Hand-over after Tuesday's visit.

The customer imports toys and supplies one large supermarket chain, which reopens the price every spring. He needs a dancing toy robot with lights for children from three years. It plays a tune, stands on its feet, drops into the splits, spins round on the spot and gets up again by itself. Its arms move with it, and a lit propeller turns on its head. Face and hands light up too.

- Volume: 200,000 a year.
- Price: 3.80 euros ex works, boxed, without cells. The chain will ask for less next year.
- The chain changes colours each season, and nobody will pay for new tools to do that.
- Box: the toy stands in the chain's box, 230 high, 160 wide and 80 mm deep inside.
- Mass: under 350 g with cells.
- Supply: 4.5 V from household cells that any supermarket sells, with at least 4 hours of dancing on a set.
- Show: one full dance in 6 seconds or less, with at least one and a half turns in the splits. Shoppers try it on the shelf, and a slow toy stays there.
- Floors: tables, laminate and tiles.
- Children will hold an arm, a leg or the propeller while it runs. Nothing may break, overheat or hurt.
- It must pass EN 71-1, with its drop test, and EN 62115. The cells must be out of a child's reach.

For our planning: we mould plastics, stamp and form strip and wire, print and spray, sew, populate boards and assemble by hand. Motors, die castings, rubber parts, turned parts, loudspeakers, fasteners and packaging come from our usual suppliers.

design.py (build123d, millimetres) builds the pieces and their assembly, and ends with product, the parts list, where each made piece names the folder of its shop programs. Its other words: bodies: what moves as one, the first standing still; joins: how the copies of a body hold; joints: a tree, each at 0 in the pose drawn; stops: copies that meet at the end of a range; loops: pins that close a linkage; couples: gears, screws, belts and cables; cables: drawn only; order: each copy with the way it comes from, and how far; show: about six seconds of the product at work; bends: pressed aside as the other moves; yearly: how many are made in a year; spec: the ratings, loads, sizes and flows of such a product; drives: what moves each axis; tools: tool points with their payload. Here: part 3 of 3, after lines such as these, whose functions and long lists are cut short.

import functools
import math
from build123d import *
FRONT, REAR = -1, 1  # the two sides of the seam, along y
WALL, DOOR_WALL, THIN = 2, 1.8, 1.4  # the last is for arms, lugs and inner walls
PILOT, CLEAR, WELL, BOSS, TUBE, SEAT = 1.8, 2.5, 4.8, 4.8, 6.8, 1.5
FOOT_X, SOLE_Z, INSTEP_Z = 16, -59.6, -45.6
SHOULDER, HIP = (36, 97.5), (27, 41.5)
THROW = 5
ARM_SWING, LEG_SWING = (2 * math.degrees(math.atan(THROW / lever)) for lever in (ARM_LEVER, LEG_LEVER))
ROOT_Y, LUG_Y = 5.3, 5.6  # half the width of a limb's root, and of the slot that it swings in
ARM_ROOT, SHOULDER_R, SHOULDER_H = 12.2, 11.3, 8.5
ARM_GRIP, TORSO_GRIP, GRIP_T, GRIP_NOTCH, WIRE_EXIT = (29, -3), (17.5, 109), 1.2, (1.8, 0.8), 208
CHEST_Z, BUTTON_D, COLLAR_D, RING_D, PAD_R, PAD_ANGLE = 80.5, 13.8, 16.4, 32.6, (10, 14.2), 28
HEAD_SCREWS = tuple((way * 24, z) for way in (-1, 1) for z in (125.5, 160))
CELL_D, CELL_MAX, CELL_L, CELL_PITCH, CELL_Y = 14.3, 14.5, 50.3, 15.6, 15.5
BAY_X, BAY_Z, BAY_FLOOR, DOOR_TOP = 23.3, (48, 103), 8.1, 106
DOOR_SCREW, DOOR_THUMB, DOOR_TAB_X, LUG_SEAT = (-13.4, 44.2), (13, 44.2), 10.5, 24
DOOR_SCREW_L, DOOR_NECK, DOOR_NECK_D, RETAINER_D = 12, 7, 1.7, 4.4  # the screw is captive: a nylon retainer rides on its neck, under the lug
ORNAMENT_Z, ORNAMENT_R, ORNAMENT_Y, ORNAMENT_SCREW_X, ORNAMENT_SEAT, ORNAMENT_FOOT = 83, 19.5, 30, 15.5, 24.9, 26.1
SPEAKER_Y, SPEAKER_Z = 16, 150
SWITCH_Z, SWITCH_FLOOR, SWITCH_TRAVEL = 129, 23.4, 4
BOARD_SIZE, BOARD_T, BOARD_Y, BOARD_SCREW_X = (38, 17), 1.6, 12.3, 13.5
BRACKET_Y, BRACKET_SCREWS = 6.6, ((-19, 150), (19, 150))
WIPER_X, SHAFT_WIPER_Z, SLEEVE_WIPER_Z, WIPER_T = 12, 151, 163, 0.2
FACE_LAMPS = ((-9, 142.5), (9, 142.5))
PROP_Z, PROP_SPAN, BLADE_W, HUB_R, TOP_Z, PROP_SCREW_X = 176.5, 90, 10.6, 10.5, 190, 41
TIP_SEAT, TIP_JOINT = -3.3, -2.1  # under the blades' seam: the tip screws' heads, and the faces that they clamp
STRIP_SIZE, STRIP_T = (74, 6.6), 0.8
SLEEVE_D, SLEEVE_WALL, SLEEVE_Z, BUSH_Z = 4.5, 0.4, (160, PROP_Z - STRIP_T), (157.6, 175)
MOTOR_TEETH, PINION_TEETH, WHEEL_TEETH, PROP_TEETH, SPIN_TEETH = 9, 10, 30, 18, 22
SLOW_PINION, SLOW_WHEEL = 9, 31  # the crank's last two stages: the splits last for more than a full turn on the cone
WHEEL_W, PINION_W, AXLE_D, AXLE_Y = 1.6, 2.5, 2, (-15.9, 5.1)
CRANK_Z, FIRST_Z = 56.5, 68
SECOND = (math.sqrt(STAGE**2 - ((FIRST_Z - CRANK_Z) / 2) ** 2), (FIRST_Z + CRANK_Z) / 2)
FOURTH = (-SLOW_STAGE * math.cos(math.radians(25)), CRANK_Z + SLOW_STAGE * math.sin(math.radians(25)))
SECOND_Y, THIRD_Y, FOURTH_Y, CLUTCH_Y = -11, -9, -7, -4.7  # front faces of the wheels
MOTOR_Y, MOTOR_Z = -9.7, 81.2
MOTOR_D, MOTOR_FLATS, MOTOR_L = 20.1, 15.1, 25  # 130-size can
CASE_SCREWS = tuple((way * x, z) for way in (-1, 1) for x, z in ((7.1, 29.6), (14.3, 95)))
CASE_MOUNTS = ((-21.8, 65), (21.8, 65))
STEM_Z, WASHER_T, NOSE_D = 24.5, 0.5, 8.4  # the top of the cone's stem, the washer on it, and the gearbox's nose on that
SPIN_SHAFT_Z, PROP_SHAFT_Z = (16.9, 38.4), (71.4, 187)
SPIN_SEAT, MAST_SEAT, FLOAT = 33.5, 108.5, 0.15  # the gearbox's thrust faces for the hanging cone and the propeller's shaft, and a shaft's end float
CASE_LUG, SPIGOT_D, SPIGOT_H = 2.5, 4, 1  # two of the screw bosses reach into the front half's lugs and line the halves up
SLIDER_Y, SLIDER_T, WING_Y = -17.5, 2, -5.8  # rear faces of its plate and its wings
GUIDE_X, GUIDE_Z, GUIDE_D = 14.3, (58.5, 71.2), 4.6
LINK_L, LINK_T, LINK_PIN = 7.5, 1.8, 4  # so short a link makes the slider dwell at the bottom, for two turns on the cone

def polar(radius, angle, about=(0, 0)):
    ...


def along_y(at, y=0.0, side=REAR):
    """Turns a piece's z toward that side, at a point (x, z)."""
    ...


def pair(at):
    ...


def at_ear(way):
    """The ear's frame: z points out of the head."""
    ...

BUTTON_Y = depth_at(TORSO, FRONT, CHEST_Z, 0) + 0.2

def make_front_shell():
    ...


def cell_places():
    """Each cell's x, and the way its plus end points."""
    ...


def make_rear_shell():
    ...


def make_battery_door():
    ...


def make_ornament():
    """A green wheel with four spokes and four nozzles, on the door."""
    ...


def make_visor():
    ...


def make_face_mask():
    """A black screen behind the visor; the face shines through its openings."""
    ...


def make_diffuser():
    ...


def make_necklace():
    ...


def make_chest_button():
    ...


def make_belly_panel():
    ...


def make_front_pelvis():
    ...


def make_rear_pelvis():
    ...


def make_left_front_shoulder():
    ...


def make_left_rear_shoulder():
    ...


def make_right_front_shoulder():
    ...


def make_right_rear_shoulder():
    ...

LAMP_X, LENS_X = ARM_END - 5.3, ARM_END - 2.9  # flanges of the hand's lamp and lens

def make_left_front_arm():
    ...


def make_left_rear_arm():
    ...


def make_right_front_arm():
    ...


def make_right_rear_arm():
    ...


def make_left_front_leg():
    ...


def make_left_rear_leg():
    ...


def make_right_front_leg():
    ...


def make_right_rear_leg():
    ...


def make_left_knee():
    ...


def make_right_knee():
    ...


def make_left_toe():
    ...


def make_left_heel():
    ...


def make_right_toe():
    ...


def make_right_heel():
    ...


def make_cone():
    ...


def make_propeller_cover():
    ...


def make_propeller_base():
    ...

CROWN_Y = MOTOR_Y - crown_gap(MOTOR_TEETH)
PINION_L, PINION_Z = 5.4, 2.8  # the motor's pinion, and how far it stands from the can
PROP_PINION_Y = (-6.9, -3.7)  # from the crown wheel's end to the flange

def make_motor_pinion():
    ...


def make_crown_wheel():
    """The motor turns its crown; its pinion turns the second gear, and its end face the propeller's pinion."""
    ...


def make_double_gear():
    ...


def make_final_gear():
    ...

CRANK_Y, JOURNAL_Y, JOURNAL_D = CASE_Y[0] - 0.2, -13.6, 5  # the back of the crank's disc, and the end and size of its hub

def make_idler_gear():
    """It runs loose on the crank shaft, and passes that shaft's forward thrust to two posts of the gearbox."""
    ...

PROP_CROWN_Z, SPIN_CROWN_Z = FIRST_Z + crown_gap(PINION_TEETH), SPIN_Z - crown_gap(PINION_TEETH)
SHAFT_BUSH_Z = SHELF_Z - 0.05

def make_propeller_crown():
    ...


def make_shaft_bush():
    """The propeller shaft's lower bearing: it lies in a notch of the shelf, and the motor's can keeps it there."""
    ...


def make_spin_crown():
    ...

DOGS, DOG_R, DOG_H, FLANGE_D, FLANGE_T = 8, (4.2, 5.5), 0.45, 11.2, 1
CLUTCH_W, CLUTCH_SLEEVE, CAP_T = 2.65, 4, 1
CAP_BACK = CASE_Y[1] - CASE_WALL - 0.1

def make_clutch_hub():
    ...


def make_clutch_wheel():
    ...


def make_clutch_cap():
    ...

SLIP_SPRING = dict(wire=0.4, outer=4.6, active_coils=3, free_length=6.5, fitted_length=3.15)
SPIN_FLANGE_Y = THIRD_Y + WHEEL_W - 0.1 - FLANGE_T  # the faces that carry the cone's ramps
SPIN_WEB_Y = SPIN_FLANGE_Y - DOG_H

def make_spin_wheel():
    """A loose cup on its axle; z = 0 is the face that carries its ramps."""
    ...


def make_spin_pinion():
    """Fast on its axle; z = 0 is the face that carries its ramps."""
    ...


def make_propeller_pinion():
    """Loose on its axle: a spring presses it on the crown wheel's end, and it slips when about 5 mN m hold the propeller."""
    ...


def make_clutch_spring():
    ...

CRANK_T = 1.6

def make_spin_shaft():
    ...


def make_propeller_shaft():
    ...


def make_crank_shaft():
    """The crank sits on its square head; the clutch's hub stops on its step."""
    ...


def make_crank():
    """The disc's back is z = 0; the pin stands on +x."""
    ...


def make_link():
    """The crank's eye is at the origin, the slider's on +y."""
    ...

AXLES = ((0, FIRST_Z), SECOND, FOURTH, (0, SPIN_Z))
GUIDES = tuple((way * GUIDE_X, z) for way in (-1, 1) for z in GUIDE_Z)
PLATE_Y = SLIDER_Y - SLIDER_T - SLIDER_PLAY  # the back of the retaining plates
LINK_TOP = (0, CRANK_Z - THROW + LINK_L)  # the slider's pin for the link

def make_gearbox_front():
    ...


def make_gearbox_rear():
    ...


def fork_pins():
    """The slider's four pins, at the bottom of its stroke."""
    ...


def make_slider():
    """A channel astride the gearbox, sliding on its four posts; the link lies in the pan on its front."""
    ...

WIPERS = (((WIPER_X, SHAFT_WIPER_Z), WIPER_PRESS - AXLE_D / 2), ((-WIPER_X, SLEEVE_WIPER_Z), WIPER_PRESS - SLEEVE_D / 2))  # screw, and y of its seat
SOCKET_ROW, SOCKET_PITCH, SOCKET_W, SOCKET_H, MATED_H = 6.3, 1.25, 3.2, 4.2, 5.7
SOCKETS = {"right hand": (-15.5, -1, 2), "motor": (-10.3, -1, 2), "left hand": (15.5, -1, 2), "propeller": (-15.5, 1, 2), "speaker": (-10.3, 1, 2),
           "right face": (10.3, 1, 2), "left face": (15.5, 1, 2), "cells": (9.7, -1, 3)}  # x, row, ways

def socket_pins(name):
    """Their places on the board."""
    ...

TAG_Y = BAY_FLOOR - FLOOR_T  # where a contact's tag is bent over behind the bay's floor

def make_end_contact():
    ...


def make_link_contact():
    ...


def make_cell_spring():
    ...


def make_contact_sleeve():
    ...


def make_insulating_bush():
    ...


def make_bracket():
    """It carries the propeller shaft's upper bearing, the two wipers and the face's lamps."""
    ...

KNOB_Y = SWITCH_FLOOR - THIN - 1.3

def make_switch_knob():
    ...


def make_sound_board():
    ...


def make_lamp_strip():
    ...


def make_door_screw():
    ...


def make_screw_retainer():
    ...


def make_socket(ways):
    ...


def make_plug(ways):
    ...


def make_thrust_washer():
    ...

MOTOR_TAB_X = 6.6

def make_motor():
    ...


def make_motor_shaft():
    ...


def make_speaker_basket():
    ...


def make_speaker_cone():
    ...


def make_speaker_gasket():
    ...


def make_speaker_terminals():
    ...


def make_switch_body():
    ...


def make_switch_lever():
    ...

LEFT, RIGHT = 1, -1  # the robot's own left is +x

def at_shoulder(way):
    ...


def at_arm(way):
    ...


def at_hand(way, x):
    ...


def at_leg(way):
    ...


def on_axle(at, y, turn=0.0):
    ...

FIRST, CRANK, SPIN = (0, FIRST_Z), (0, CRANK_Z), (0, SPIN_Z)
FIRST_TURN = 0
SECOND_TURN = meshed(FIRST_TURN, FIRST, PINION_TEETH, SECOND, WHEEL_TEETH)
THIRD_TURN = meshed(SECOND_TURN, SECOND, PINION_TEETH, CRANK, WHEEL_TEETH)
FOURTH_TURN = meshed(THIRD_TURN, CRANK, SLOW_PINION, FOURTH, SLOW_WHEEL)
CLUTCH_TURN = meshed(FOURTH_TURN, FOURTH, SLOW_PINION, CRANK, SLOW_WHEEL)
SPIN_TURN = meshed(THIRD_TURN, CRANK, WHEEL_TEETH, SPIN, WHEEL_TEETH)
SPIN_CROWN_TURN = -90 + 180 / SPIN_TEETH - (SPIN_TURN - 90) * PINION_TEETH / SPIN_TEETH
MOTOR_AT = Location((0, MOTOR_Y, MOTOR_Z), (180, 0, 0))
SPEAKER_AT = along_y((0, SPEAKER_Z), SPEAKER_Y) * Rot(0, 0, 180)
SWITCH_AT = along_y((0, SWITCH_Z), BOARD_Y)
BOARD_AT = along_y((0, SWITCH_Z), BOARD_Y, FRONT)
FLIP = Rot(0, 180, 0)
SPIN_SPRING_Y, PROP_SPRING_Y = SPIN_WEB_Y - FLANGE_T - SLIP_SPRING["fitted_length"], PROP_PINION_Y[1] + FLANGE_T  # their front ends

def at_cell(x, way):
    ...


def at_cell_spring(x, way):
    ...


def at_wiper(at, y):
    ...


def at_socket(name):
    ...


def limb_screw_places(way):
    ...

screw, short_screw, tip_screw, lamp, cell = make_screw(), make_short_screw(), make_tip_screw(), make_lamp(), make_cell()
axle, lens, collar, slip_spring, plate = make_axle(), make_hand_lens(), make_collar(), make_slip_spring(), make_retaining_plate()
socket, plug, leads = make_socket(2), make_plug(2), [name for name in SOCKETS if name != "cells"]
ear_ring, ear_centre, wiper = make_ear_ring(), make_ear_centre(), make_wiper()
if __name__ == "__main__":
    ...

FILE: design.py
    end_contact, link_contact, cell_spring = make_end_contact(), make_link_contact(), make_cell_spring()
    here, sides = Location(), (LEFT, RIGHT)
    assembly = Compound(children=[
        here * make_cone(),  # Cone-1
        Pos(0, 0, SPIN_SHAFT_Z[0]) * make_spin_shaft(),  # Spin shaft-1
        Pos(0, 0, SPIN_CROWN_Z) * Rot(0, 0, SPIN_CROWN_TURN) * make_spin_crown(),  # Spin crown-1
        Pos(0, 0, STEM_Z) * make_thrust_washer(),  # Thrust washer-1
        here * make_front_shell(),  # Front shell-1
        here * make_rear_shell(),  # Rear shell-1
        here * make_battery_door(),  # Battery door-1
        here * make_ornament(),  # Ornament-1
        here * make_visor(),  # Visor-1
        here * make_face_mask(),  # Face mask-1
        here * make_diffuser(),  # Diffuser-1
        here * make_necklace(),  # Necklace-1
        along_y((0, CHEST_Z), BUTTON_Y, FRONT) * make_chest_button(),  # Chest button-1
        here * make_belly_panel(),  # Belly panel-1
        here * make_front_pelvis(),  # Front pelvis-1
        here * make_rear_pelvis(),  # Rear pelvis-1
        *[at_ear(way) * ear_ring for way in sides],  # Ear ring
        *[at_ear(way) * ear_centre for way in sides],  # Ear centre
        at_shoulder(LEFT) * make_left_front_shoulder(),  # Left front shoulder-1
        at_shoulder(LEFT) * make_left_rear_shoulder(),  # Left rear shoulder-1
        at_shoulder(RIGHT) * make_right_front_shoulder(),  # Right front shoulder-1
        at_shoulder(RIGHT) * make_right_rear_shoulder(),  # Right rear shoulder-1
        at_arm(LEFT) * make_left_front_arm(),  # Left front arm-1
        at_arm(LEFT) * make_left_rear_arm(),  # Left rear arm-1
        at_arm(RIGHT) * make_right_front_arm(),  # Right front arm-1
        at_arm(RIGHT) * make_right_rear_arm(),  # Right rear arm-1
        *[at_hand(way, LENS_X) * lens for way in sides],  # Hand lens
        *[at_hand(way, LAMP_X) * lamp for way in sides],  # Hand lamp
        at_leg(LEFT) * make_left_front_leg(),  # Left front leg-1
        at_leg(LEFT) * make_left_rear_leg(),  # Left rear leg-1
        at_leg(RIGHT) * make_right_front_leg(),  # Right front leg-1
        at_leg(RIGHT) * make_right_rear_leg(),  # Right rear leg-1
        at_leg(LEFT) * make_left_knee(),  # Left knee-1
        at_leg(RIGHT) * make_right_knee(),  # Right knee-1
        at_leg(LEFT) * Pos(FOOT_X, 0, 0) * make_left_toe(),  # Left toe-1
        at_leg(LEFT) * Pos(FOOT_X, 0, 0) * make_left_heel(),  # Left heel-1
        at_leg(RIGHT) * Pos(-FOOT_X, 0, 0) * make_right_toe(),  # Right toe-1
        at_leg(RIGHT) * Pos(-FOOT_X, 0, 0) * make_right_heel(),  # Right heel-1
        here * make_gearbox_front(),  # Gearbox front-1
        here * make_gearbox_rear(),  # Gearbox rear-1
        MOTOR_AT * make_motor(),  # Motor-1
        MOTOR_AT * make_motor_shaft(),  # Motor shaft-1
        MOTOR_AT * Pos(0, 0, PINION_Z) * Rot(0, 0, 90) * make_motor_pinion(),  # Motor pinion-1
        *[along_y(at, AXLE_Y[side == FRONT], side) * axle for at, side in zip(AXLES, (REAR, REAR, FRONT, FRONT))],  # Axle
        on_axle(FIRST, CROWN_Y, FIRST_TURN) * make_crown_wheel(),  # Crown wheel-1
        on_axle(SECOND, SECOND_Y, SECOND_TURN) * make_double_gear(),  # Double gear-1
        on_axle(CRANK, THIRD_Y, THIRD_TURN) * make_idler_gear(),  # Idler gear-1
        on_axle(FOURTH, FOURTH_Y, FOURTH_TURN) * make_final_gear(),  # Final gear-1
        on_axle(SPIN, SPIN_WEB_Y, SPIN_TURN) * make_spin_wheel(),  # Spin wheel-1
        on_axle(SPIN, SPIN_FLANGE_Y, SPIN_TURN) * make_spin_pinion(),  # Spin pinion-1
        on_axle(FIRST, PROP_PINION_Y[0], FIRST_TURN) * make_propeller_pinion(),  # Propeller pinion-1
        on_axle(SPIN, SPIN_SPRING_Y) * slip_spring,  # Slip spring-1
        on_axle(FIRST, PROP_SPRING_Y) * slip_spring,  # Slip spring-2
        on_axle(SPIN, SPIN_SPRING_Y - FLANGE_T) * collar,  # Collar-1
        along_y(FIRST, PROP_SPRING_Y + SLIP_SPRING["fitted_length"] + FLANGE_T, FRONT) * collar,  # Collar-2
        Pos(0, 0, MAST_SEAT) * collar,  # Collar-3

        on_axle(CRANK, CLUTCH_Y, CLUTCH_TURN) * make_clutch_wheel(),  # Clutch wheel-1
        on_axle(CRANK, CLUTCH_Y, CLUTCH_TURN) * make_clutch_hub(),  # Clutch hub-1
        on_axle(CRANK, CLUTCH_Y + CLUTCH_W) * make_clutch_spring(),  # Clutch spring-1
        along_y(CRANK, CAP_BACK, FRONT) * make_clutch_cap(),  # Clutch cap-1
        on_axle(CRANK, CRANK_Y - CRANK_T) * make_crank_shaft(),  # Crank shaft-1
        along_y(CRANK, CRANK_Y, FRONT) * Rot(0, 0, -90) * make_crank(),  # Crank-1
        along_y((0, CRANK_Z - THROW), SLIDER_Y, FRONT) * make_link(),  # Link-1
        here * make_slider(),  # Slider-1
        *[along_y(at, PLATE_Y, FRONT) * plate for at in pair((GUIDE_X, sum(GUIDE_Z) / 2))],  # Retaining plate
        Pos(0, 0, PROP_SHAFT_Z[0]) * make_propeller_shaft(),  # Propeller shaft-1
        Location((0, 0, PROP_CROWN_Z), (180, 0, 90)) * make_propeller_crown(),  # Propeller crown-1
        Pos(0, 0, SHAFT_BUSH_Z) * make_shaft_bush(),  # Shaft bush-1
        Pos(0, 0, BUSH_Z[0]) * make_insulating_bush(),  # Insulating bush-1
        Pos(0, 0, SLEEVE_Z[0]) * make_contact_sleeve(),  # Contact sleeve-1
        Pos(0, 0, PROP_Z) * make_propeller_base(),  # Propeller base-1
        Pos(0, 0, PROP_Z) * make_propeller_cover(),  # Propeller cover-1
        Pos(0, 0, PROP_Z - STRIP_T) * make_lamp_strip(),  # Lamp strip-1
        *[Pos(way * PROP_SCREW_X, 0, PROP_Z + TIP_SEAT) * FLIP * tip_screw for way in sides],  # Tip screw
        here * make_bracket(),  # Bracket-1
        *[at_wiper(at, y) * wiper for at, y in WIPERS],  # Wiper
        *[along_y(at, BRACKET_Y + 1, FRONT) * lamp for at in FACE_LAMPS],  # Face lamp
        SPEAKER_AT * make_speaker_basket(),  # Speaker basket-1
        SPEAKER_AT * make_speaker_cone(),  # Speaker cone-1
        SPEAKER_AT * make_speaker_gasket(),  # Speaker gasket-1
        SPEAKER_AT * make_speaker_terminals(),  # Speaker terminals-1
        BOARD_AT * make_sound_board(),  # Sound board-1
        *[at_socket(name) * socket for name in leads],  # Socket
        *[at_socket(name) * plug for name in leads],  # Plug
        at_socket("cells") * make_socket(3),  # Supply socket-1
        at_socket("cells") * make_plug(3),  # Supply plug-1
        SWITCH_AT * make_switch_body(),  # Switch body-1
        SWITCH_AT * make_switch_lever(),  # Switch lever-1
        along_y((-SWITCH_TRAVEL / 2, SWITCH_Z), KNOB_Y) * make_switch_knob(),  # Switch knob-1
        Pos(CELL_PITCH, 0, BAY_Z[1]) * FLIP * end_contact,  # End contact-1
        Pos(-CELL_PITCH, 0, BAY_Z[0]) * end_contact,  # End contact-2
        Pos(CELL_PITCH, 0, BAY_Z[0]) * link_contact,  # Link contact-1
        Pos(-CELL_PITCH, 0, BAY_Z[1]) * FLIP * link_contact,  # Link contact-2
        *[at_cell_spring(x, way) * cell_spring for x, way in cell_places()],  # Cell spring
        *[at_cell(x, way) * cell for x, way in cell_places()],  # Cell
        *[place * screw for way in sides for place in limb_screw_places(way)],  # Limb screw
        *[along_y(at, SEAT) * screw for at in HEAD_SCREWS],  # Head screw
        *[along_y(at, SEAT - LUG_Y) * screw for at in pair(HIP) + pair(SHOULDER)],  # Pivot screw
        *[along_y(at, -SEAT, FRONT) * screw for at in CASE_MOUNTS],  # Mount screw
        *[along_y(at, -CASE_LUG, FRONT) * screw for at in CASE_SCREWS],  # Case screw
        *[along_y(at, PLATE_Y - THIN, FRONT) * short_screw for at in GUIDES],  # Plate screw
        *[along_y(at, BOARD_Y - BOARD_T, FRONT) * screw for at in pair((BOARD_SCREW_X, SWITCH_Z))],  # Board screw
        *[along_y(at, BRACKET_Y - THIN, FRONT) * screw for at in BRACKET_SCREWS],  # Bracket screw
        *[along_y(at, y - WIPER_T, FRONT) * short_screw for at, y in WIPERS],  # Wiper screw
        *[along_y(at, ORNAMENT_SEAT, FRONT) * short_screw for at in pair((ORNAMENT_SCREW_X, ORNAMENT_Z))],  # Ornament screw
        along_y(DOOR_SCREW, LUG_SEAT + SEAT) * make_door_screw(),  # Door screw-1
        along_y(DOOR_SCREW, LUG_SEAT - WASHER_T - 0.1) * make_screw_retainer(),  # Screw retainer-1
    ])


# ---------------------------------------------------------------- the product

WHITE, BLACK, GREEN, BLUE, NATURAL = "white plastic", "black plastic", "#4fc016 plastic", "#1d3fc0 plastic", "#ece8dc plastic"
ACETAL, PIN_STEEL = "acetal (POM)", "cold-heading steel C10C"
MADE = {
    ("ABS", WHITE): ("Front shell", "Rear shell", "Battery door", "Left front arm", "Left rear arm", "Right front arm", "Right rear arm",
                     "Left front leg", "Left rear leg", "Right front leg", "Right rear leg"),
    ("ABS", BLACK): ("Face mask", "Front pelvis", "Rear pelvis", "Left front shoulder", "Left rear shoulder", "Right front shoulder", "Right rear shoulder",
                     "Left knee", "Right knee", "Left toe", "Left heel", "Right toe", "Right heel", "Cone", "Gearbox front", "Gearbox rear", "Retaining plate", "Bracket"),
    ("ABS", GREEN): ("Ornament", "Chest button", "Belly panel", "Ear ring", "Switch knob"),
    ("ABS", BLUE): ("Ear centre",),
    ("PP", BLUE): ("Necklace",),
    ("PC", "clear #060690 plastic"): ("Visor",),
    ("PC", "#8fc0ff plastic"): ("Diffuser",),
    ("PC", "clear"): ("Hand lens",),
    ("PC", "clear #1a7fe0 plastic"): ("Propeller base", "Propeller cover"),
    (ACETAL, NATURAL): ("Motor pinion", "Crown wheel", "Double gear", "Idler gear", "Final gear", "Shaft bush", "Propeller crown", "Spin crown", "Clutch wheel", "Clutch hub", "Clutch cap",
                        "Spin wheel", "Spin pinion", "Propeller pinion", "Collar", "Link", "Slider"),
    (ACETAL, BLACK): ("Crank",),
    (PIN_STEEL, "steel"): ("Axle", "Spin shaft", "Crank shaft"),
    (PIN_STEEL, "nickel"): ("Propeller shaft",),
    ("spring steel", "nickel"): ("Cell spring",),
    ("spring steel", "steel"): ("Clutch spring", "Slip spring"),
    ("steel DC01", "nickel"): ("End contact", "Link contact"),
    ("phosphor bronze", "bronze"): ("Wiper",),
    ("brass C260", "brass"): ("Contact sleeve",),
    ("PA6", NATURAL): ("Insulating bush",),
    ("FR4", "green plastic"): ("Sound board", "Lamp strip"),
}
MOTOR, SPEAKER = "small brushed DC motor 130, 3 to 6 V, 5.7 ohm, 5400 rpm unloaded on 4.5 V", "small loudspeaker 28 x 5, 32 ohm, 0.25 W"
SWITCH = "slide switch SPDT, 12.7 x 6.9, 4 mm travel, lever 4"
SOCKET, PLUG = "keyed upright header, 1.25 pitch, {} ways, 1 A", "keyed crimp plug, 1.25 pitch, {} ways, 1 A"
PIECES = {name: {"folder": name.lower().replace(" ", "_"), "material": material, "finish": finish} for (material, finish), names in MADE.items() for name in names}
PIECES["Wiper"]["flexible"] = PIECES["Necklace"]["flexible"] = True
PIECES["End contact"]["set"] = PIECES["Link contact"]["set"] = True  # their tags are bent over behind the bay's floor
PIECES |= {f"{name} screw": {"bought": "TAPPING 2.3x8"} for name in ("Limb", "Head", "Pivot", "Mount", "Case", "Board", "Bracket")}
PIECES |= {f"{name} screw": {"bought": "TAPPING 2.3x6"} for name in ("Plate", "Wiper", "Ornament")}
PIECES |= {
    "Tip screw": {"bought": "TAPPING 1.7x5"},
    "Door screw": {"bought": "captive pan-head tapping screw 2.3 x 12, neck 1.7 x 7", "material": "steel", "finish": "zinc steel", "grams": 0.4,
                   "threads": [{"male": True, "d": 2.3, "pitch": -1, "from": [0, 0, -DOOR_NECK], "to": [0, 0, -DOOR_SCREW_L]}]},
    "Screw retainer": {"bought": "push-on nylon retaining washer for 2.3 screws, 1.8 x 4.4 x 0.5", "material": "PA6", "finish": NATURAL, "grams": 0.01, "flexible": True},
    "Thrust washer": {"bought": "NYLON M3"},
    "Cell": {"bought": "CELL AA", "grams": 23},  # alkaline
    "Hand lamp": {"bought": "self-cycling RGB LED 5 mm, two leads, 20 mA", "material": "epoxy", "finish": "clear", "grams": 0.3},
    "Face lamp": {"bought": "LED 5"},  # blue
    **{name: {"bought": kind.format(ways), "material": "PA6", "finish": NATURAL, "grams": 0.04 * ways}
       for name, kind, ways in (("Socket", SOCKET, 2), ("Plug", PLUG, 2), ("Supply socket", SOCKET, 3), ("Supply plug", PLUG, 3))},
    "Motor": {"bought": MOTOR, "material": "steel", "finish": "zinc steel", "grams": 16.6},
    "Motor shaft": {"bought": MOTOR, "material": "steel", "finish": "steel", "grams": 0.3},
    "Speaker basket": {"bought": SPEAKER, "material": "zinc steel", "finish": "zinc steel", "grams": 5.2},
    "Speaker cone": {"bought": SPEAKER, "material": "paper or polyester film", "finish": "black", "grams": 0.16, "flexible": True},
    "Speaker gasket": {"bought": SPEAKER, "material": "grey board", "finish": "grey", "grams": 0.08},
    "Speaker terminals": {"bought": SPEAKER, "material": "epoxy board with solder pads", "finish": "green", "grams": 0.03},
    "Switch body": {"bought": SWITCH, "material": "steel", "finish": "zinc steel", "grams": 1.5},
    "Switch lever": {"bought": SWITCH, "material": "PA6", "finish": BLACK, "grams": 0.3},
}


def copies(name, *numbers):
    return [f"{name}-{k}" for k in numbers or (1,)]


def ones(*names):
    return [f"{name}-1" for name in names]


SIDES = (("left", LEFT, 1), ("right", RIGHT, 2))  # name, side, and the number of its copies
SPEAKER_PARTS = [f"Speaker {part}" for part in ("basket", "cone", "gasket", "terminals")]
X, Y, Z = [1, 0, 0], [0, 1, 0], [0, 0, 1]
AHEAD, BELOW = [0, -1, 0], [0, 0, -1]
LEADS = range(1, len(SOCKETS))  # the copies of the two-way sockets and plugs
BODIES = {
    # the cone only stands on the floor, and the washer and the shaft's bush lie loose between their bodies
    "cone": ones("Cone", "Spin shaft", "Spin crown", "Thrust washer"),
    "torso": [
        *ones("Rear shell", "Front shell", "Battery door", "Ornament", "Visor", "Face mask", "Diffuser", "Necklace", "Chest button", "Belly panel", "Front pelvis", "Rear pelvis",
              "Left front shoulder", "Left rear shoulder", "Right front shoulder", "Right rear shoulder", "Gearbox front", "Gearbox rear", "Motor", "Shaft bush",
              "Bracket", *SPEAKER_PARTS, "Sound board", "Supply socket", "Supply plug", "Switch body", "Door screw", "Screw retainer"),
        *copies("Socket", *LEADS), *copies("Plug", *LEADS),
        *(copy for name in ("Ear ring", "Ear centre", "Retaining plate", "Wiper", "Face lamp", "End contact", "Link contact", "Mount screw", "Board screw", "Bracket screw", "Wiper screw", "Ornament screw")
          for copy in copies(name, 1, 2)),
        *copies("Cell", 1, 2, 3), *copies("Cell spring", 1, 2, 3),
        *(copy for name in ("Head screw", "Pivot screw", "Case screw", "Plate screw") for copy in copies(name, 1, 2, 3, 4))],
    "rotor": ones("Motor shaft", "Motor pinion"),
    "first gear": ["Axle-1", "Crown wheel-1", "Propeller pinion-1", "Slip spring-2", "Collar-2"],
    "second gear": ["Axle-2", "Double gear-1"],
    "third gear": ["Idler gear-1"],
    "fourth gear": ["Axle-3", "Final gear-1"],
    "spin gear": ["Axle-4", *ones("Spin pinion", "Spin wheel", "Slip spring", "Collar")],
    "crank": ones("Crank shaft", "Crank", "Clutch hub", "Clutch wheel", "Clutch spring", "Clutch cap"),
    "link": ones("Link"),
    "slider": ones("Slider"),
    "propeller": [*ones("Propeller shaft", "Propeller crown", "Insulating bush", "Contact sleeve", "Propeller base", "Propeller cover", "Lamp strip"), "Collar-3", *copies("Tip screw", 1, 2)],
    "knob": ones("Switch lever", "Switch knob"),
}
for name, _, k in SIDES:
    BODIES[f"{name} arm"] = [*ones(f"{name.title()} front arm", f"{name.title()} rear arm"), f"Hand lens-{k}", f"Hand lamp-{k}", f"Limb screw-{4 * k}"]
    BODIES[f"{name} leg"] = [*ones(*(f"{name.title()} {part}" for part in ("front leg", "rear leg", "knee", "toe", "heel"))), *copies("Limb screw", 4 * k - 3, 4 * k - 2, 4 * k - 1)]

JOINS = [
    # solvent cement on the trims and hot-melt on lamps and speaker
    *(ones(a, b) + ["glue"] for a, b in (("Face mask", "Front shell"), ("Visor", "Face mask"), ("Diffuser", "Face mask"), ("Belly panel", "Front shell"), ("Chest button", "Front shell"),
                                         ("Speaker gasket", "Rear shell"), ("Left knee", "Left front leg"), ("Right knee", "Right front leg"))),
    *([f"Ear centre-{k}", f"Ear ring-{k}", "glue"] for k in (1, 2)),
    *([f"Hand lamp-{k}", f"{name.title()} front arm-1", "glue"] for name, _, k in SIDES),
    *(ones(a, b) + ["press"] for a, b in (("Cone", "Spin shaft"), ("Spin crown", "Spin shaft"), ("Motor pinion", "Motor shaft"), ("Crown wheel", "Axle"),
                                          ("Clutch hub", "Crank shaft"), ("Clutch cap", "Crank shaft"), ("Crank", "Crank shaft"), ("Propeller crown", "Propeller shaft"),
                                          ("Insulating bush", "Propeller shaft"), ("Contact sleeve", "Insulating bush"), ("Propeller cover", "Propeller shaft"),
                                          ("Necklace", "Front shell"), ("Necklace", "Rear shell"), ("Supply plug", "Supply socket"))),
    *([gear, f"Axle-{k}", "press"] for k, gear in enumerate(ones("Double gear", "Final gear", "Spin pinion"), 2)),
    *([f"Collar-{k}", shaft, "press"] for k, shaft in enumerate(("Axle-4", "Axle-1", "Propeller shaft-1"), 1)),
    *([f"Plug-{k}", f"Socket-{k}", "press"] for k in LEADS),
    *([socket, "Sound board-1", "solder"] for socket in ("Supply socket-1", *copies("Socket", *LEADS))),
    ones("Battery door", "Rear shell") + ["snap"],
    *([f"Face lamp-{k}", "Bracket-1", "glue"] for k in (1, 2)),
    *([f"{name} contact-{k}", "Rear shell-1", "stake"] for name in ("End", "Link") for k in (1, 2)),  # a tag is bent over, not upset
    *([f"Cell spring-{k}", plate, "solder"] for k, plate in enumerate(("End contact-2", "Link contact-2", "Link contact-1"), 1)),
    ones("Switch body", "Sound board") + ["solder"],
    ones("Lamp strip", "Contact sleeve") + ["solder"],
    ones("Lamp strip", "Propeller shaft") + ["solder"],
]


def hinge(name, body, at, axis, **more):
    return {"name": name, "type": "hinge", "on": "torso", "moves": body, "at": list(at), "axis": axis, **more}


def in_seam(at, y=0.0):
    return [at[0], y, at[1]]


JOINTS = [
    hinge("spin", "torso", (0, 0, STEM_Z), Z, on="cone"),
    hinge("crank", "crank", in_seam(CRANK), Y),
    hinge("link", "link", (0, SLIDER_Y - LINK_T / 2, CRANK_Z - THROW), Y, on="crank"),
    hinge("rotor", "rotor", (0, MOTOR_Y, MOTOR_Z), Z),
    *(hinge(f"{name} gear", f"{name} gear", in_seam(at, -5), Y) for name, at in (("first", FIRST), ("second", SECOND), ("third", CRANK), ("fourth", FOURTH), ("spin", SPIN))),
    hinge("propeller", "propeller", (0, 0, PROP_Z), Z),
    {"name": "slider", "type": "slide", "on": "torso", "moves": "slider", "at": in_seam(CRANK, SLIDER_Y), "axis": Z, "range": [0, 2 * THROW]},
    *(hinge(f"{name} shoulder", f"{name} arm", (way * SHOULDER[0], 0, SHOULDER[1]), [0, way, 0], range=[0, ARM_SWING]) for name, way, _ in SIDES),
    *(hinge(f"{name} hip", f"{name} leg", (way * HIP[0], 0, HIP[1]), [0, way, 0], range=[0, LEG_SWING]) for name, way, _ in SIDES),
    {"name": "switch", "type": "slide", "on": "torso", "moves": "knob", "at": [0, KNOB_Y, SWITCH_Z], "axis": X, "range": [0, SWITCH_TRAVEL]},
]
LOOPS = [{"between": ["link", "slider"], "at": in_seam(LINK_TOP, SLIDER_Y - LINK_T / 2), "axis": Y}]
for limb, pivot, at in zip(("right leg", "left leg", "right arm", "left arm"), pair(HIP) + pair(SHOULDER), fork_pins()):
    LOOPS.append({"between": [limb, "slider"], "type": "slot", "at": in_seam(at, -4.6), "axis": Y, "along": list(Vector(at[0] - pivot[0], 0, at[1] - pivot[1]).normalized())})

STEP_UP, SLOW_STEP = WHEEL_TEETH / PINION_TEETH, SLOW_WHEEL / SLOW_PINION
COUPLES = [{"follows": follows, "drive": drive, "ratio": ratio, "between": between} for follows, drive, ratio, between in (
    ("fourth gear", "crank", -SLOW_STEP, ["Final gear-1", "Clutch wheel-1"]),
    ("third gear", "fourth gear", -SLOW_STEP, ["Idler gear-1", "Final gear-1"]),
    ("second gear", "third gear", -STEP_UP, ["Double gear-1", "Idler gear-1"]),
    ("first gear", "second gear", -STEP_UP, ["Crown wheel-1", "Double gear-1"]),
    ("rotor", "first gear", WHEEL_TEETH / MOTOR_TEETH, ["Motor pinion-1", "Crown wheel-1"]),
    ("propeller", "first gear", PINION_TEETH / PROP_TEETH, ["Propeller crown-1", "Propeller pinion-1"]),
    ("spin gear", "third gear", -1, ["Spin wheel-1", "Idler gear-1"]),
    ("spin", "spin gear", PINION_TEETH / SPIN_TEETH, ["Spin crown-1", "Spin pinion-1"]))]

# On three cells the motor gives 0.7 mN m at 4400 rpm, and 4 mN m stalled; each of the five greased meshes passes 90 %.
# The cone turns at 67 rpm: much faster, and the robot would wobble over as it lands on it.
CLUTCH_SLIP = 0.2  # N m; this, not the motor's stall, is the most that reaches the crank
CRANK_RATIO, MOTOR_RPM, MOTOR_RATED, TRAIN = WHEEL_TEETH / MOTOR_TEETH * STEP_UP**2 * SLOW_STEP**2, 4400, 0.0007, 0.9**5


def put(names, way=None, travel=40, **more):
    return {"put": [names] if isinstance(names, str) else names, **({"from": way, "travel": travel} if way else {}), **more}


def group(name, *steps):
    return {"group": name, "steps": list(steps)}


def placed(place, x, y, z):
    return list((place * Pos(x, y, z)).position)


def outward(place):
    return list((place * Pos(0, 0, 1)).position - place.position)


def limb_groups(name, way, k):
    side = name.title()
    return [
        group(f"{name} arm", put(f"{side} front arm-1"), put([f"Hand lamp-{k}", f"Hand lens-{k}"], Y), put(f"{side} rear arm-1", Y), put(f"Limb screw-{4 * k}", Y)),
        group(f"{name} leg", put(f"{side} rear leg-1"), put(f"{side} heel-1", AHEAD), put(f"{side} toe-1", AHEAD), put(f"{side} front leg-1", AHEAD),
              put(copies("Limb screw", 4 * k - 3, 4 * k - 2, 4 * k - 1), Y), put(f"{side} knee-1", AHEAD)),
        group(f"{name} ear", put(f"Ear ring-{k}"), put(f"Ear centre-{k}", outward(at_ear(way)), 15))]


ORDER = [
    group("motor", put(ones("Motor", "Motor shaft")), put("Motor pinion-1", BELOW, 12)),
    group("first gear", put("Axle-1"), put("Crown wheel-1", AHEAD, 25)),
    group("second gear", put("Axle-2"), put("Double gear-1", AHEAD, 25)),
    group("fourth gear", put("Axle-3"), put("Final gear-1", Y, 25)),
    group("spin gear", put("Axle-4"), put("Spin pinion-1", Y, 25), put("Spin wheel-1", AHEAD, 25), put("Slip spring-1", AHEAD, 25), put("Collar-1", AHEAD, 25)),
    # cone and crown are pressed on while both ends of their shaft can be backed up
    group("spindle", put("Spin shaft-1"), put("Cone-1", BELOW, 20), put("Thrust washer-1", Z, 20), put("Spin crown-1", Z, 12)),
    # the lamp strip is soldered to shaft and sleeve while both its sides lie open; the collar is pressed to a gauge from the crown's step
    group("mast", put("Propeller shaft-1"), put("Insulating bush-1", Z, 35), put("Contact sleeve-1", Z, 35), put("Lamp strip-1", Z, 15), put("Propeller base-1", BELOW, 115),
          put("Propeller cover-1", Z, 20), put(copies("Tip screw", 1, 2), BELOW, 8), put("Collar-3", BELOW, 45), put("Shaft bush-1", BELOW, 16), put("Propeller crown-1", BELOW, 12)),
    group("gearbox", put("Gearbox front-1"), put("@first gear", Y), put("@motor", Y), put("@second gear", Y), put("Propeller pinion-1", Y), put("Slip spring-2", Y), put("Collar-2", Y),
          put("Crank shaft-1", AHEAD), put("Crank-1", AHEAD), put("Idler gear-1", Y),
          put("@spin gear", Y), put("@fourth gear", Y), put("Clutch hub-1", Y), put("Clutch wheel-1", Y), put("Clutch spring-1", Y), put("Clutch cap-1", Y),
          put("@spindle", Y), put("@mast", path=[[0, 0, 0.5], [0, 40, 0]]), put("Gearbox rear-1", Y), put(copies("Case screw", 1, 2, 3, 4), AHEAD)),
    *(step for side in SIDES for step in limb_groups(*side)),
    group("board", put("Sound board-1"), put(["Supply socket-1", *copies("Socket", *LEADS)], AHEAD, 15), put(ones("Switch body", "Switch lever"), Y, 15), put("Switch knob-1", Y, 15)),
    group("bracket", put("Bracket-1"), put(copies("Face lamp", 1, 2), Y, 15)),
    group("face", put("Face mask-1"), put("Diffuser-1", Y), put("Visor-1", AHEAD)),
    group("front", put("Front shell-1"), put("@face", AHEAD), put("Belly panel-1", AHEAD), put("Chest button-1", AHEAD)),
    group("door", put("Battery door-1"), put("Ornament-1", Y), put(copies("Ornament screw", 1, 2), AHEAD, 15)),
    *(group(f"contact {k}", put(plate), put(f"Cell spring-{k}", way, 10)) for k, (plate, way) in enumerate((("End contact-2", Z), ("Link contact-2", BELOW), ("Link contact-1", Z)), 1)),
    # motor, speaker, lamps, wipers and contacts come with their leads on
    put("Rear shell-1"),
    put(["End contact-1", "@contact 1", "@contact 2", "@contact 3"], Y),
    put(ones("Rear pelvis", "Left rear shoulder", "Right rear shoulder"), Y),
    put(ones(*SPEAKER_PARTS), AHEAD), put("@board", AHEAD), put(copies("Board screw", 1, 2), AHEAD),
    put("@bracket", AHEAD), put(copies("Bracket screw", 1, 2), AHEAD),
    put("@gearbox", AHEAD), put(copies("Mount screw", 1, 2), AHEAD),
    put(copies("Wiper", 1, 2), AHEAD), put(copies("Wiper screw", 1, 2), AHEAD),
    put(["@left arm", "@right arm", "@left leg", "@right leg", "@left ear", "@right ear"], AHEAD, 60),
    put(["Supply plug-1", *copies("Plug", *LEADS)], AHEAD),
    put("Link-1", AHEAD), put("Slider-1", AHEAD), put(copies("Retaining plate", 1, 2), AHEAD), put(copies("Plate screw", 1, 2, 3, 4), AHEAD),
    put("@front", AHEAD, 50), put(ones("Front pelvis", "Left front shoulder", "Right front shoulder"), AHEAD),
    put(copies("Head screw", 1, 2, 3, 4) + copies("Pivot screw", 1, 2, 3, 4), Y),
    put("Necklace-1", AHEAD, 60),  # its split cord is sprung round the neck, and pegged there
    put(copies("Cell", 1, 2, 3), Y), put("Screw retainer-1", Y),
    put("@door", turn={"at": [0, 23, DOOR_TOP], "axis": X, "angle": 11}, path=[[0, 1.4, -1.2], [0, 30, 0]]),
    put("Door screw-1", Y),  # its thread passes the retainer, which then stays on its neck
]

WIRE_D = 0.9  # stranded hook-up wire, 28 AWG
RED_WIRE, BLACK_WIRE, YELLOW_WIRE, BLUE_WIRE = "red plastic", "black plastic", "yellow plastic", "blue plastic"


def wire(finish, points, socket, way, arm=None, in_arm=0):
    """A wire through its points to the first (way -1) or last (1) pin of a plug on the sound board; the first few points may ride with an arm."""
    x, z = socket_pins(socket)[0 if way < 0 else -1]
    y = BOARD_Y - BOARD_T - MATED_H
    points = [Vector(p) for p in (*points, (x, y - 2, SWITCH_Z + z), (x, y, SWITCH_Z + z))]
    ways = [(points[min(k + 1, len(points) - 1)] - p).normalized() + (p - points[max(k - 1, 0)]).normalized() if 0 < k < len(points) - 1
            else points[1] - p if k == 0 else p - points[-2] for k, p in enumerate(points)]
    return {"d": WIRE_D, "finish": finish, "through": [[arm if k < in_arm else "torso", list(p), list(w.normalized())] for k, (p, w) in enumerate(zip(points, ways))]}


def hand_wire(name, side, way):
    """Through the arm's grip, a bight that pays out when the arm is lifted to the ear, under its bearing tube and out of the root; then a free loop for the swing, the torso's grip and the neck."""
    y, pinched, beside = 1.1 + way * 0.55, GRIP_NOTCH[1] / 2, way * WIRE_D / 2
    (u, v), (x, z), leaving = ARM_GRIP, TORSO_GRIP, polar(ARM_ROOT, WIRE_EXIT)
    bight = [(23.6, -0.5), (21.8, 4), (17.8, 6.1), (13.6, 3.4), (10.6, -1.2), (6.4, -6.6), (0, -9.6), (-6, -7.4), leaving]
    inside = [(LAMP_X - 3.6, 0.5, way * 1.25), (38.5, 0.6, v + 2 * beside), *((u + k, pinched, v + beside) for k in (2, 0, -2)), *((p, y, q) for p, q in bight)]
    points = [placed(at_arm(side), side * p, q, r) for p, q, r in inside]
    outside = [(19.6, y, 97), (23, y, 104.5), *((x + k, pinched, z + beside) for k in (2, 0, -2)), (11.6 + beside, beside, 113.5)]
    points += [*((side * p, q, r) for p, q, r in outside), (side * 13 + beside, -1.4, 118.5), (side * 15 + beside, -0.2, 121.8)]
    return wire(RED_WIRE if way > 0 else BLACK_WIRE, points, f"{name} hand", way, f"{name} arm", len(inside))


def lead(socket, finishes, starts, points):
    """Two wires from their own terminals, side by side along one way."""
    return [wire(finish, [start, *((x + way * WIRE_D * 0.6, y, z) for x, y, z in points)], socket, way) for way, finish, start in zip((-1, 1), finishes, starts)]


def face_lead(name, x, points):
    return lead(f"{name} face", (BLACK_WIRE, RED_WIRE), [(x + way * 1.25, BRACKET_Y + 4.4, FACE_LAMPS[1][1] - 0.5) for way in (-1, 1)], points)


# Supply: one rail of 4.5 V from three AA cells, 0.35 A running and 0.8 A with the motor stalled, through the 0.75 A resettable fuse F1 and the switch, which is the only stop.
# The diode D7 lies across the rail against reversed cells.
# Motor: MOSFET Q1 with the diode D1, yellow pair. It runs on 0.2 A at most; the 0.25 A resettable fuse F2 in its lead trips at 0.5 A, under its stall of 0.6 A.
# Speaker: MOSFET Q2 with the diode D6, blue pair. Face lamps: MOSFET Q3, which flashes them, and a resistor each, red and black pairs.
# Hand lamps: the steady rail and a resistor each, red and black pairs. Propeller's lamps: the steady rail, through the two wipers.
MOTOR_TOP = MOTOR_Z + MOTOR_L + 2.6
CABLES = [
    wire(RED_WIRE, [(CELL_PITCH, TAG_Y - 1, BAY_Z[1] + 1.6), (12.6, 5.6, 109.4), (8.6, 3.4, 114), (8.8, -0.6, 118.6), (10.4, -0.2, 121.8)], "cells", 1),
    wire(BLACK_WIRE, [(-CELL_PITCH - 1, TAG_Y - 1, BAY_Z[0] - 1.6), (-20.6, 6, 50.5), (-25.6, 5.6, 58), (-26.4, 4, 67), (-22.5, 4, 81), (-19.6, 4.4, 93), (-17, 3.9, 103.5), (-11, 4, 110.4),
                      (-2, 4.6, 115), (3.6, 2.4, 117.6), (7.2, -0.2, 121.4)], "cells", -1),
    wire(YELLOW_WIRE, [(-MOTOR_TAB_X, MOTOR_Y + 0.8, MOTOR_TOP), (-7.6, -6.6, 112.6), (-9.6, -3.4, 118), (-10.8, -0.2, 121.8)], "motor", -1),
    wire(YELLOW_WIRE, [(MOTOR_TAB_X, MOTOR_Y + 0.8, MOTOR_TOP), (4.4, -7, 112), (-1, -5.4, 115), (-7, -3, 119), (-9.3, -0.2, 121.8)], "motor", 1),
    *(hand_wire(name, side, way) for name, side, _ in SIDES for way in (-1, 1)),
    *lead("speaker", (BLUE_WIRE, BLUE_WIRE), [(way * 1.35, SPEAKER_Y - 4.2, SPEAKER_Z - 8.9) for way in (-1, 1)], [(-1.6, 8.4, 138.6), (-4.6, 5.6, 133.4), (-7.4, 1.4, 131.6), (-9.8, 0, 133.8)]),
    *face_lead("right", FACE_LAMPS[0][0], [(-7.4, 8.6, 139), (-4.4, 6, 136.8), (1, 3.6, 136.4), (6, 0.4, 136.6), (9.4, 0.2, 135.8)]),
    *face_lead("left", FACE_LAMPS[1][0], [(13.4, 9, 139.8), (18.6, 6.4, 139.6), (19.2, 2, 139.4), (16.6, 0, 136.8)]),
    wire(RED_WIRE, [(WIPER_X + 4, -1.3, SHAFT_WIPER_Z), (16.6, -2.6, 145), (13, -4, 135), (0, -4.4, 131), (-11, -3.4, 132), (-14.4, -0.4, 134.6)], "propeller", 1),
    wire(BLACK_WIRE, [(-WIPER_X - 4, -2.55, SLEEVE_WIPER_Z), (-16.6, -3.6, 155), (-16.6, -2.8, 142), (-16.2, -0.4, 136.6)], "propeller", -1),
]

product = {
    "name": "Dancing toy robot with lights",
    "yearly": 200000,
    "pieces": PIECES,
    "bodies": BODIES,
    "joins": JOINS,
    "joints": JOINTS,
    "loops": LOOPS,
    "couples": COUPLES,
    "stops": [{"joint": "switch", "at": at, "between": ones("Switch lever", "Switch body")} for at in (0, SWITCH_TRAVEL)],
    "bends": [ones("Wiper", "Propeller shaft"), ["Wiper-2", "Contact sleeve-1"]],
    "drives": [{"joint": "crank", "by": ones("Motor", "Motor shaft"), "rated": round(MOTOR_RATED * CRANK_RATIO * TRAIN, 2), "peak": CLUTCH_SLIP,
                "speed": round(6 * MOTOR_RPM / CRANK_RATIO), "brake": False}],
    "tools": [{"on": f"Hand lens-{k}", "at": placed(at_hand(way, LENS_X), 0, 0, 9), "payload_kg": 0} for _, way, k in SIDES],  # the hands are lamps and carry nothing
    "cables": CABLES,
    "order": ORDER,
    "show": [{"light": True, "seconds": 0.5}, {"move": {"crank": 360}, "seconds": 5, "steady": True}],
    # The mass is an estimate, with three alkaline cells.
    "spec": {"grams": 305, "size": [190, None, TOP_Z], "volts": 4.5},
}
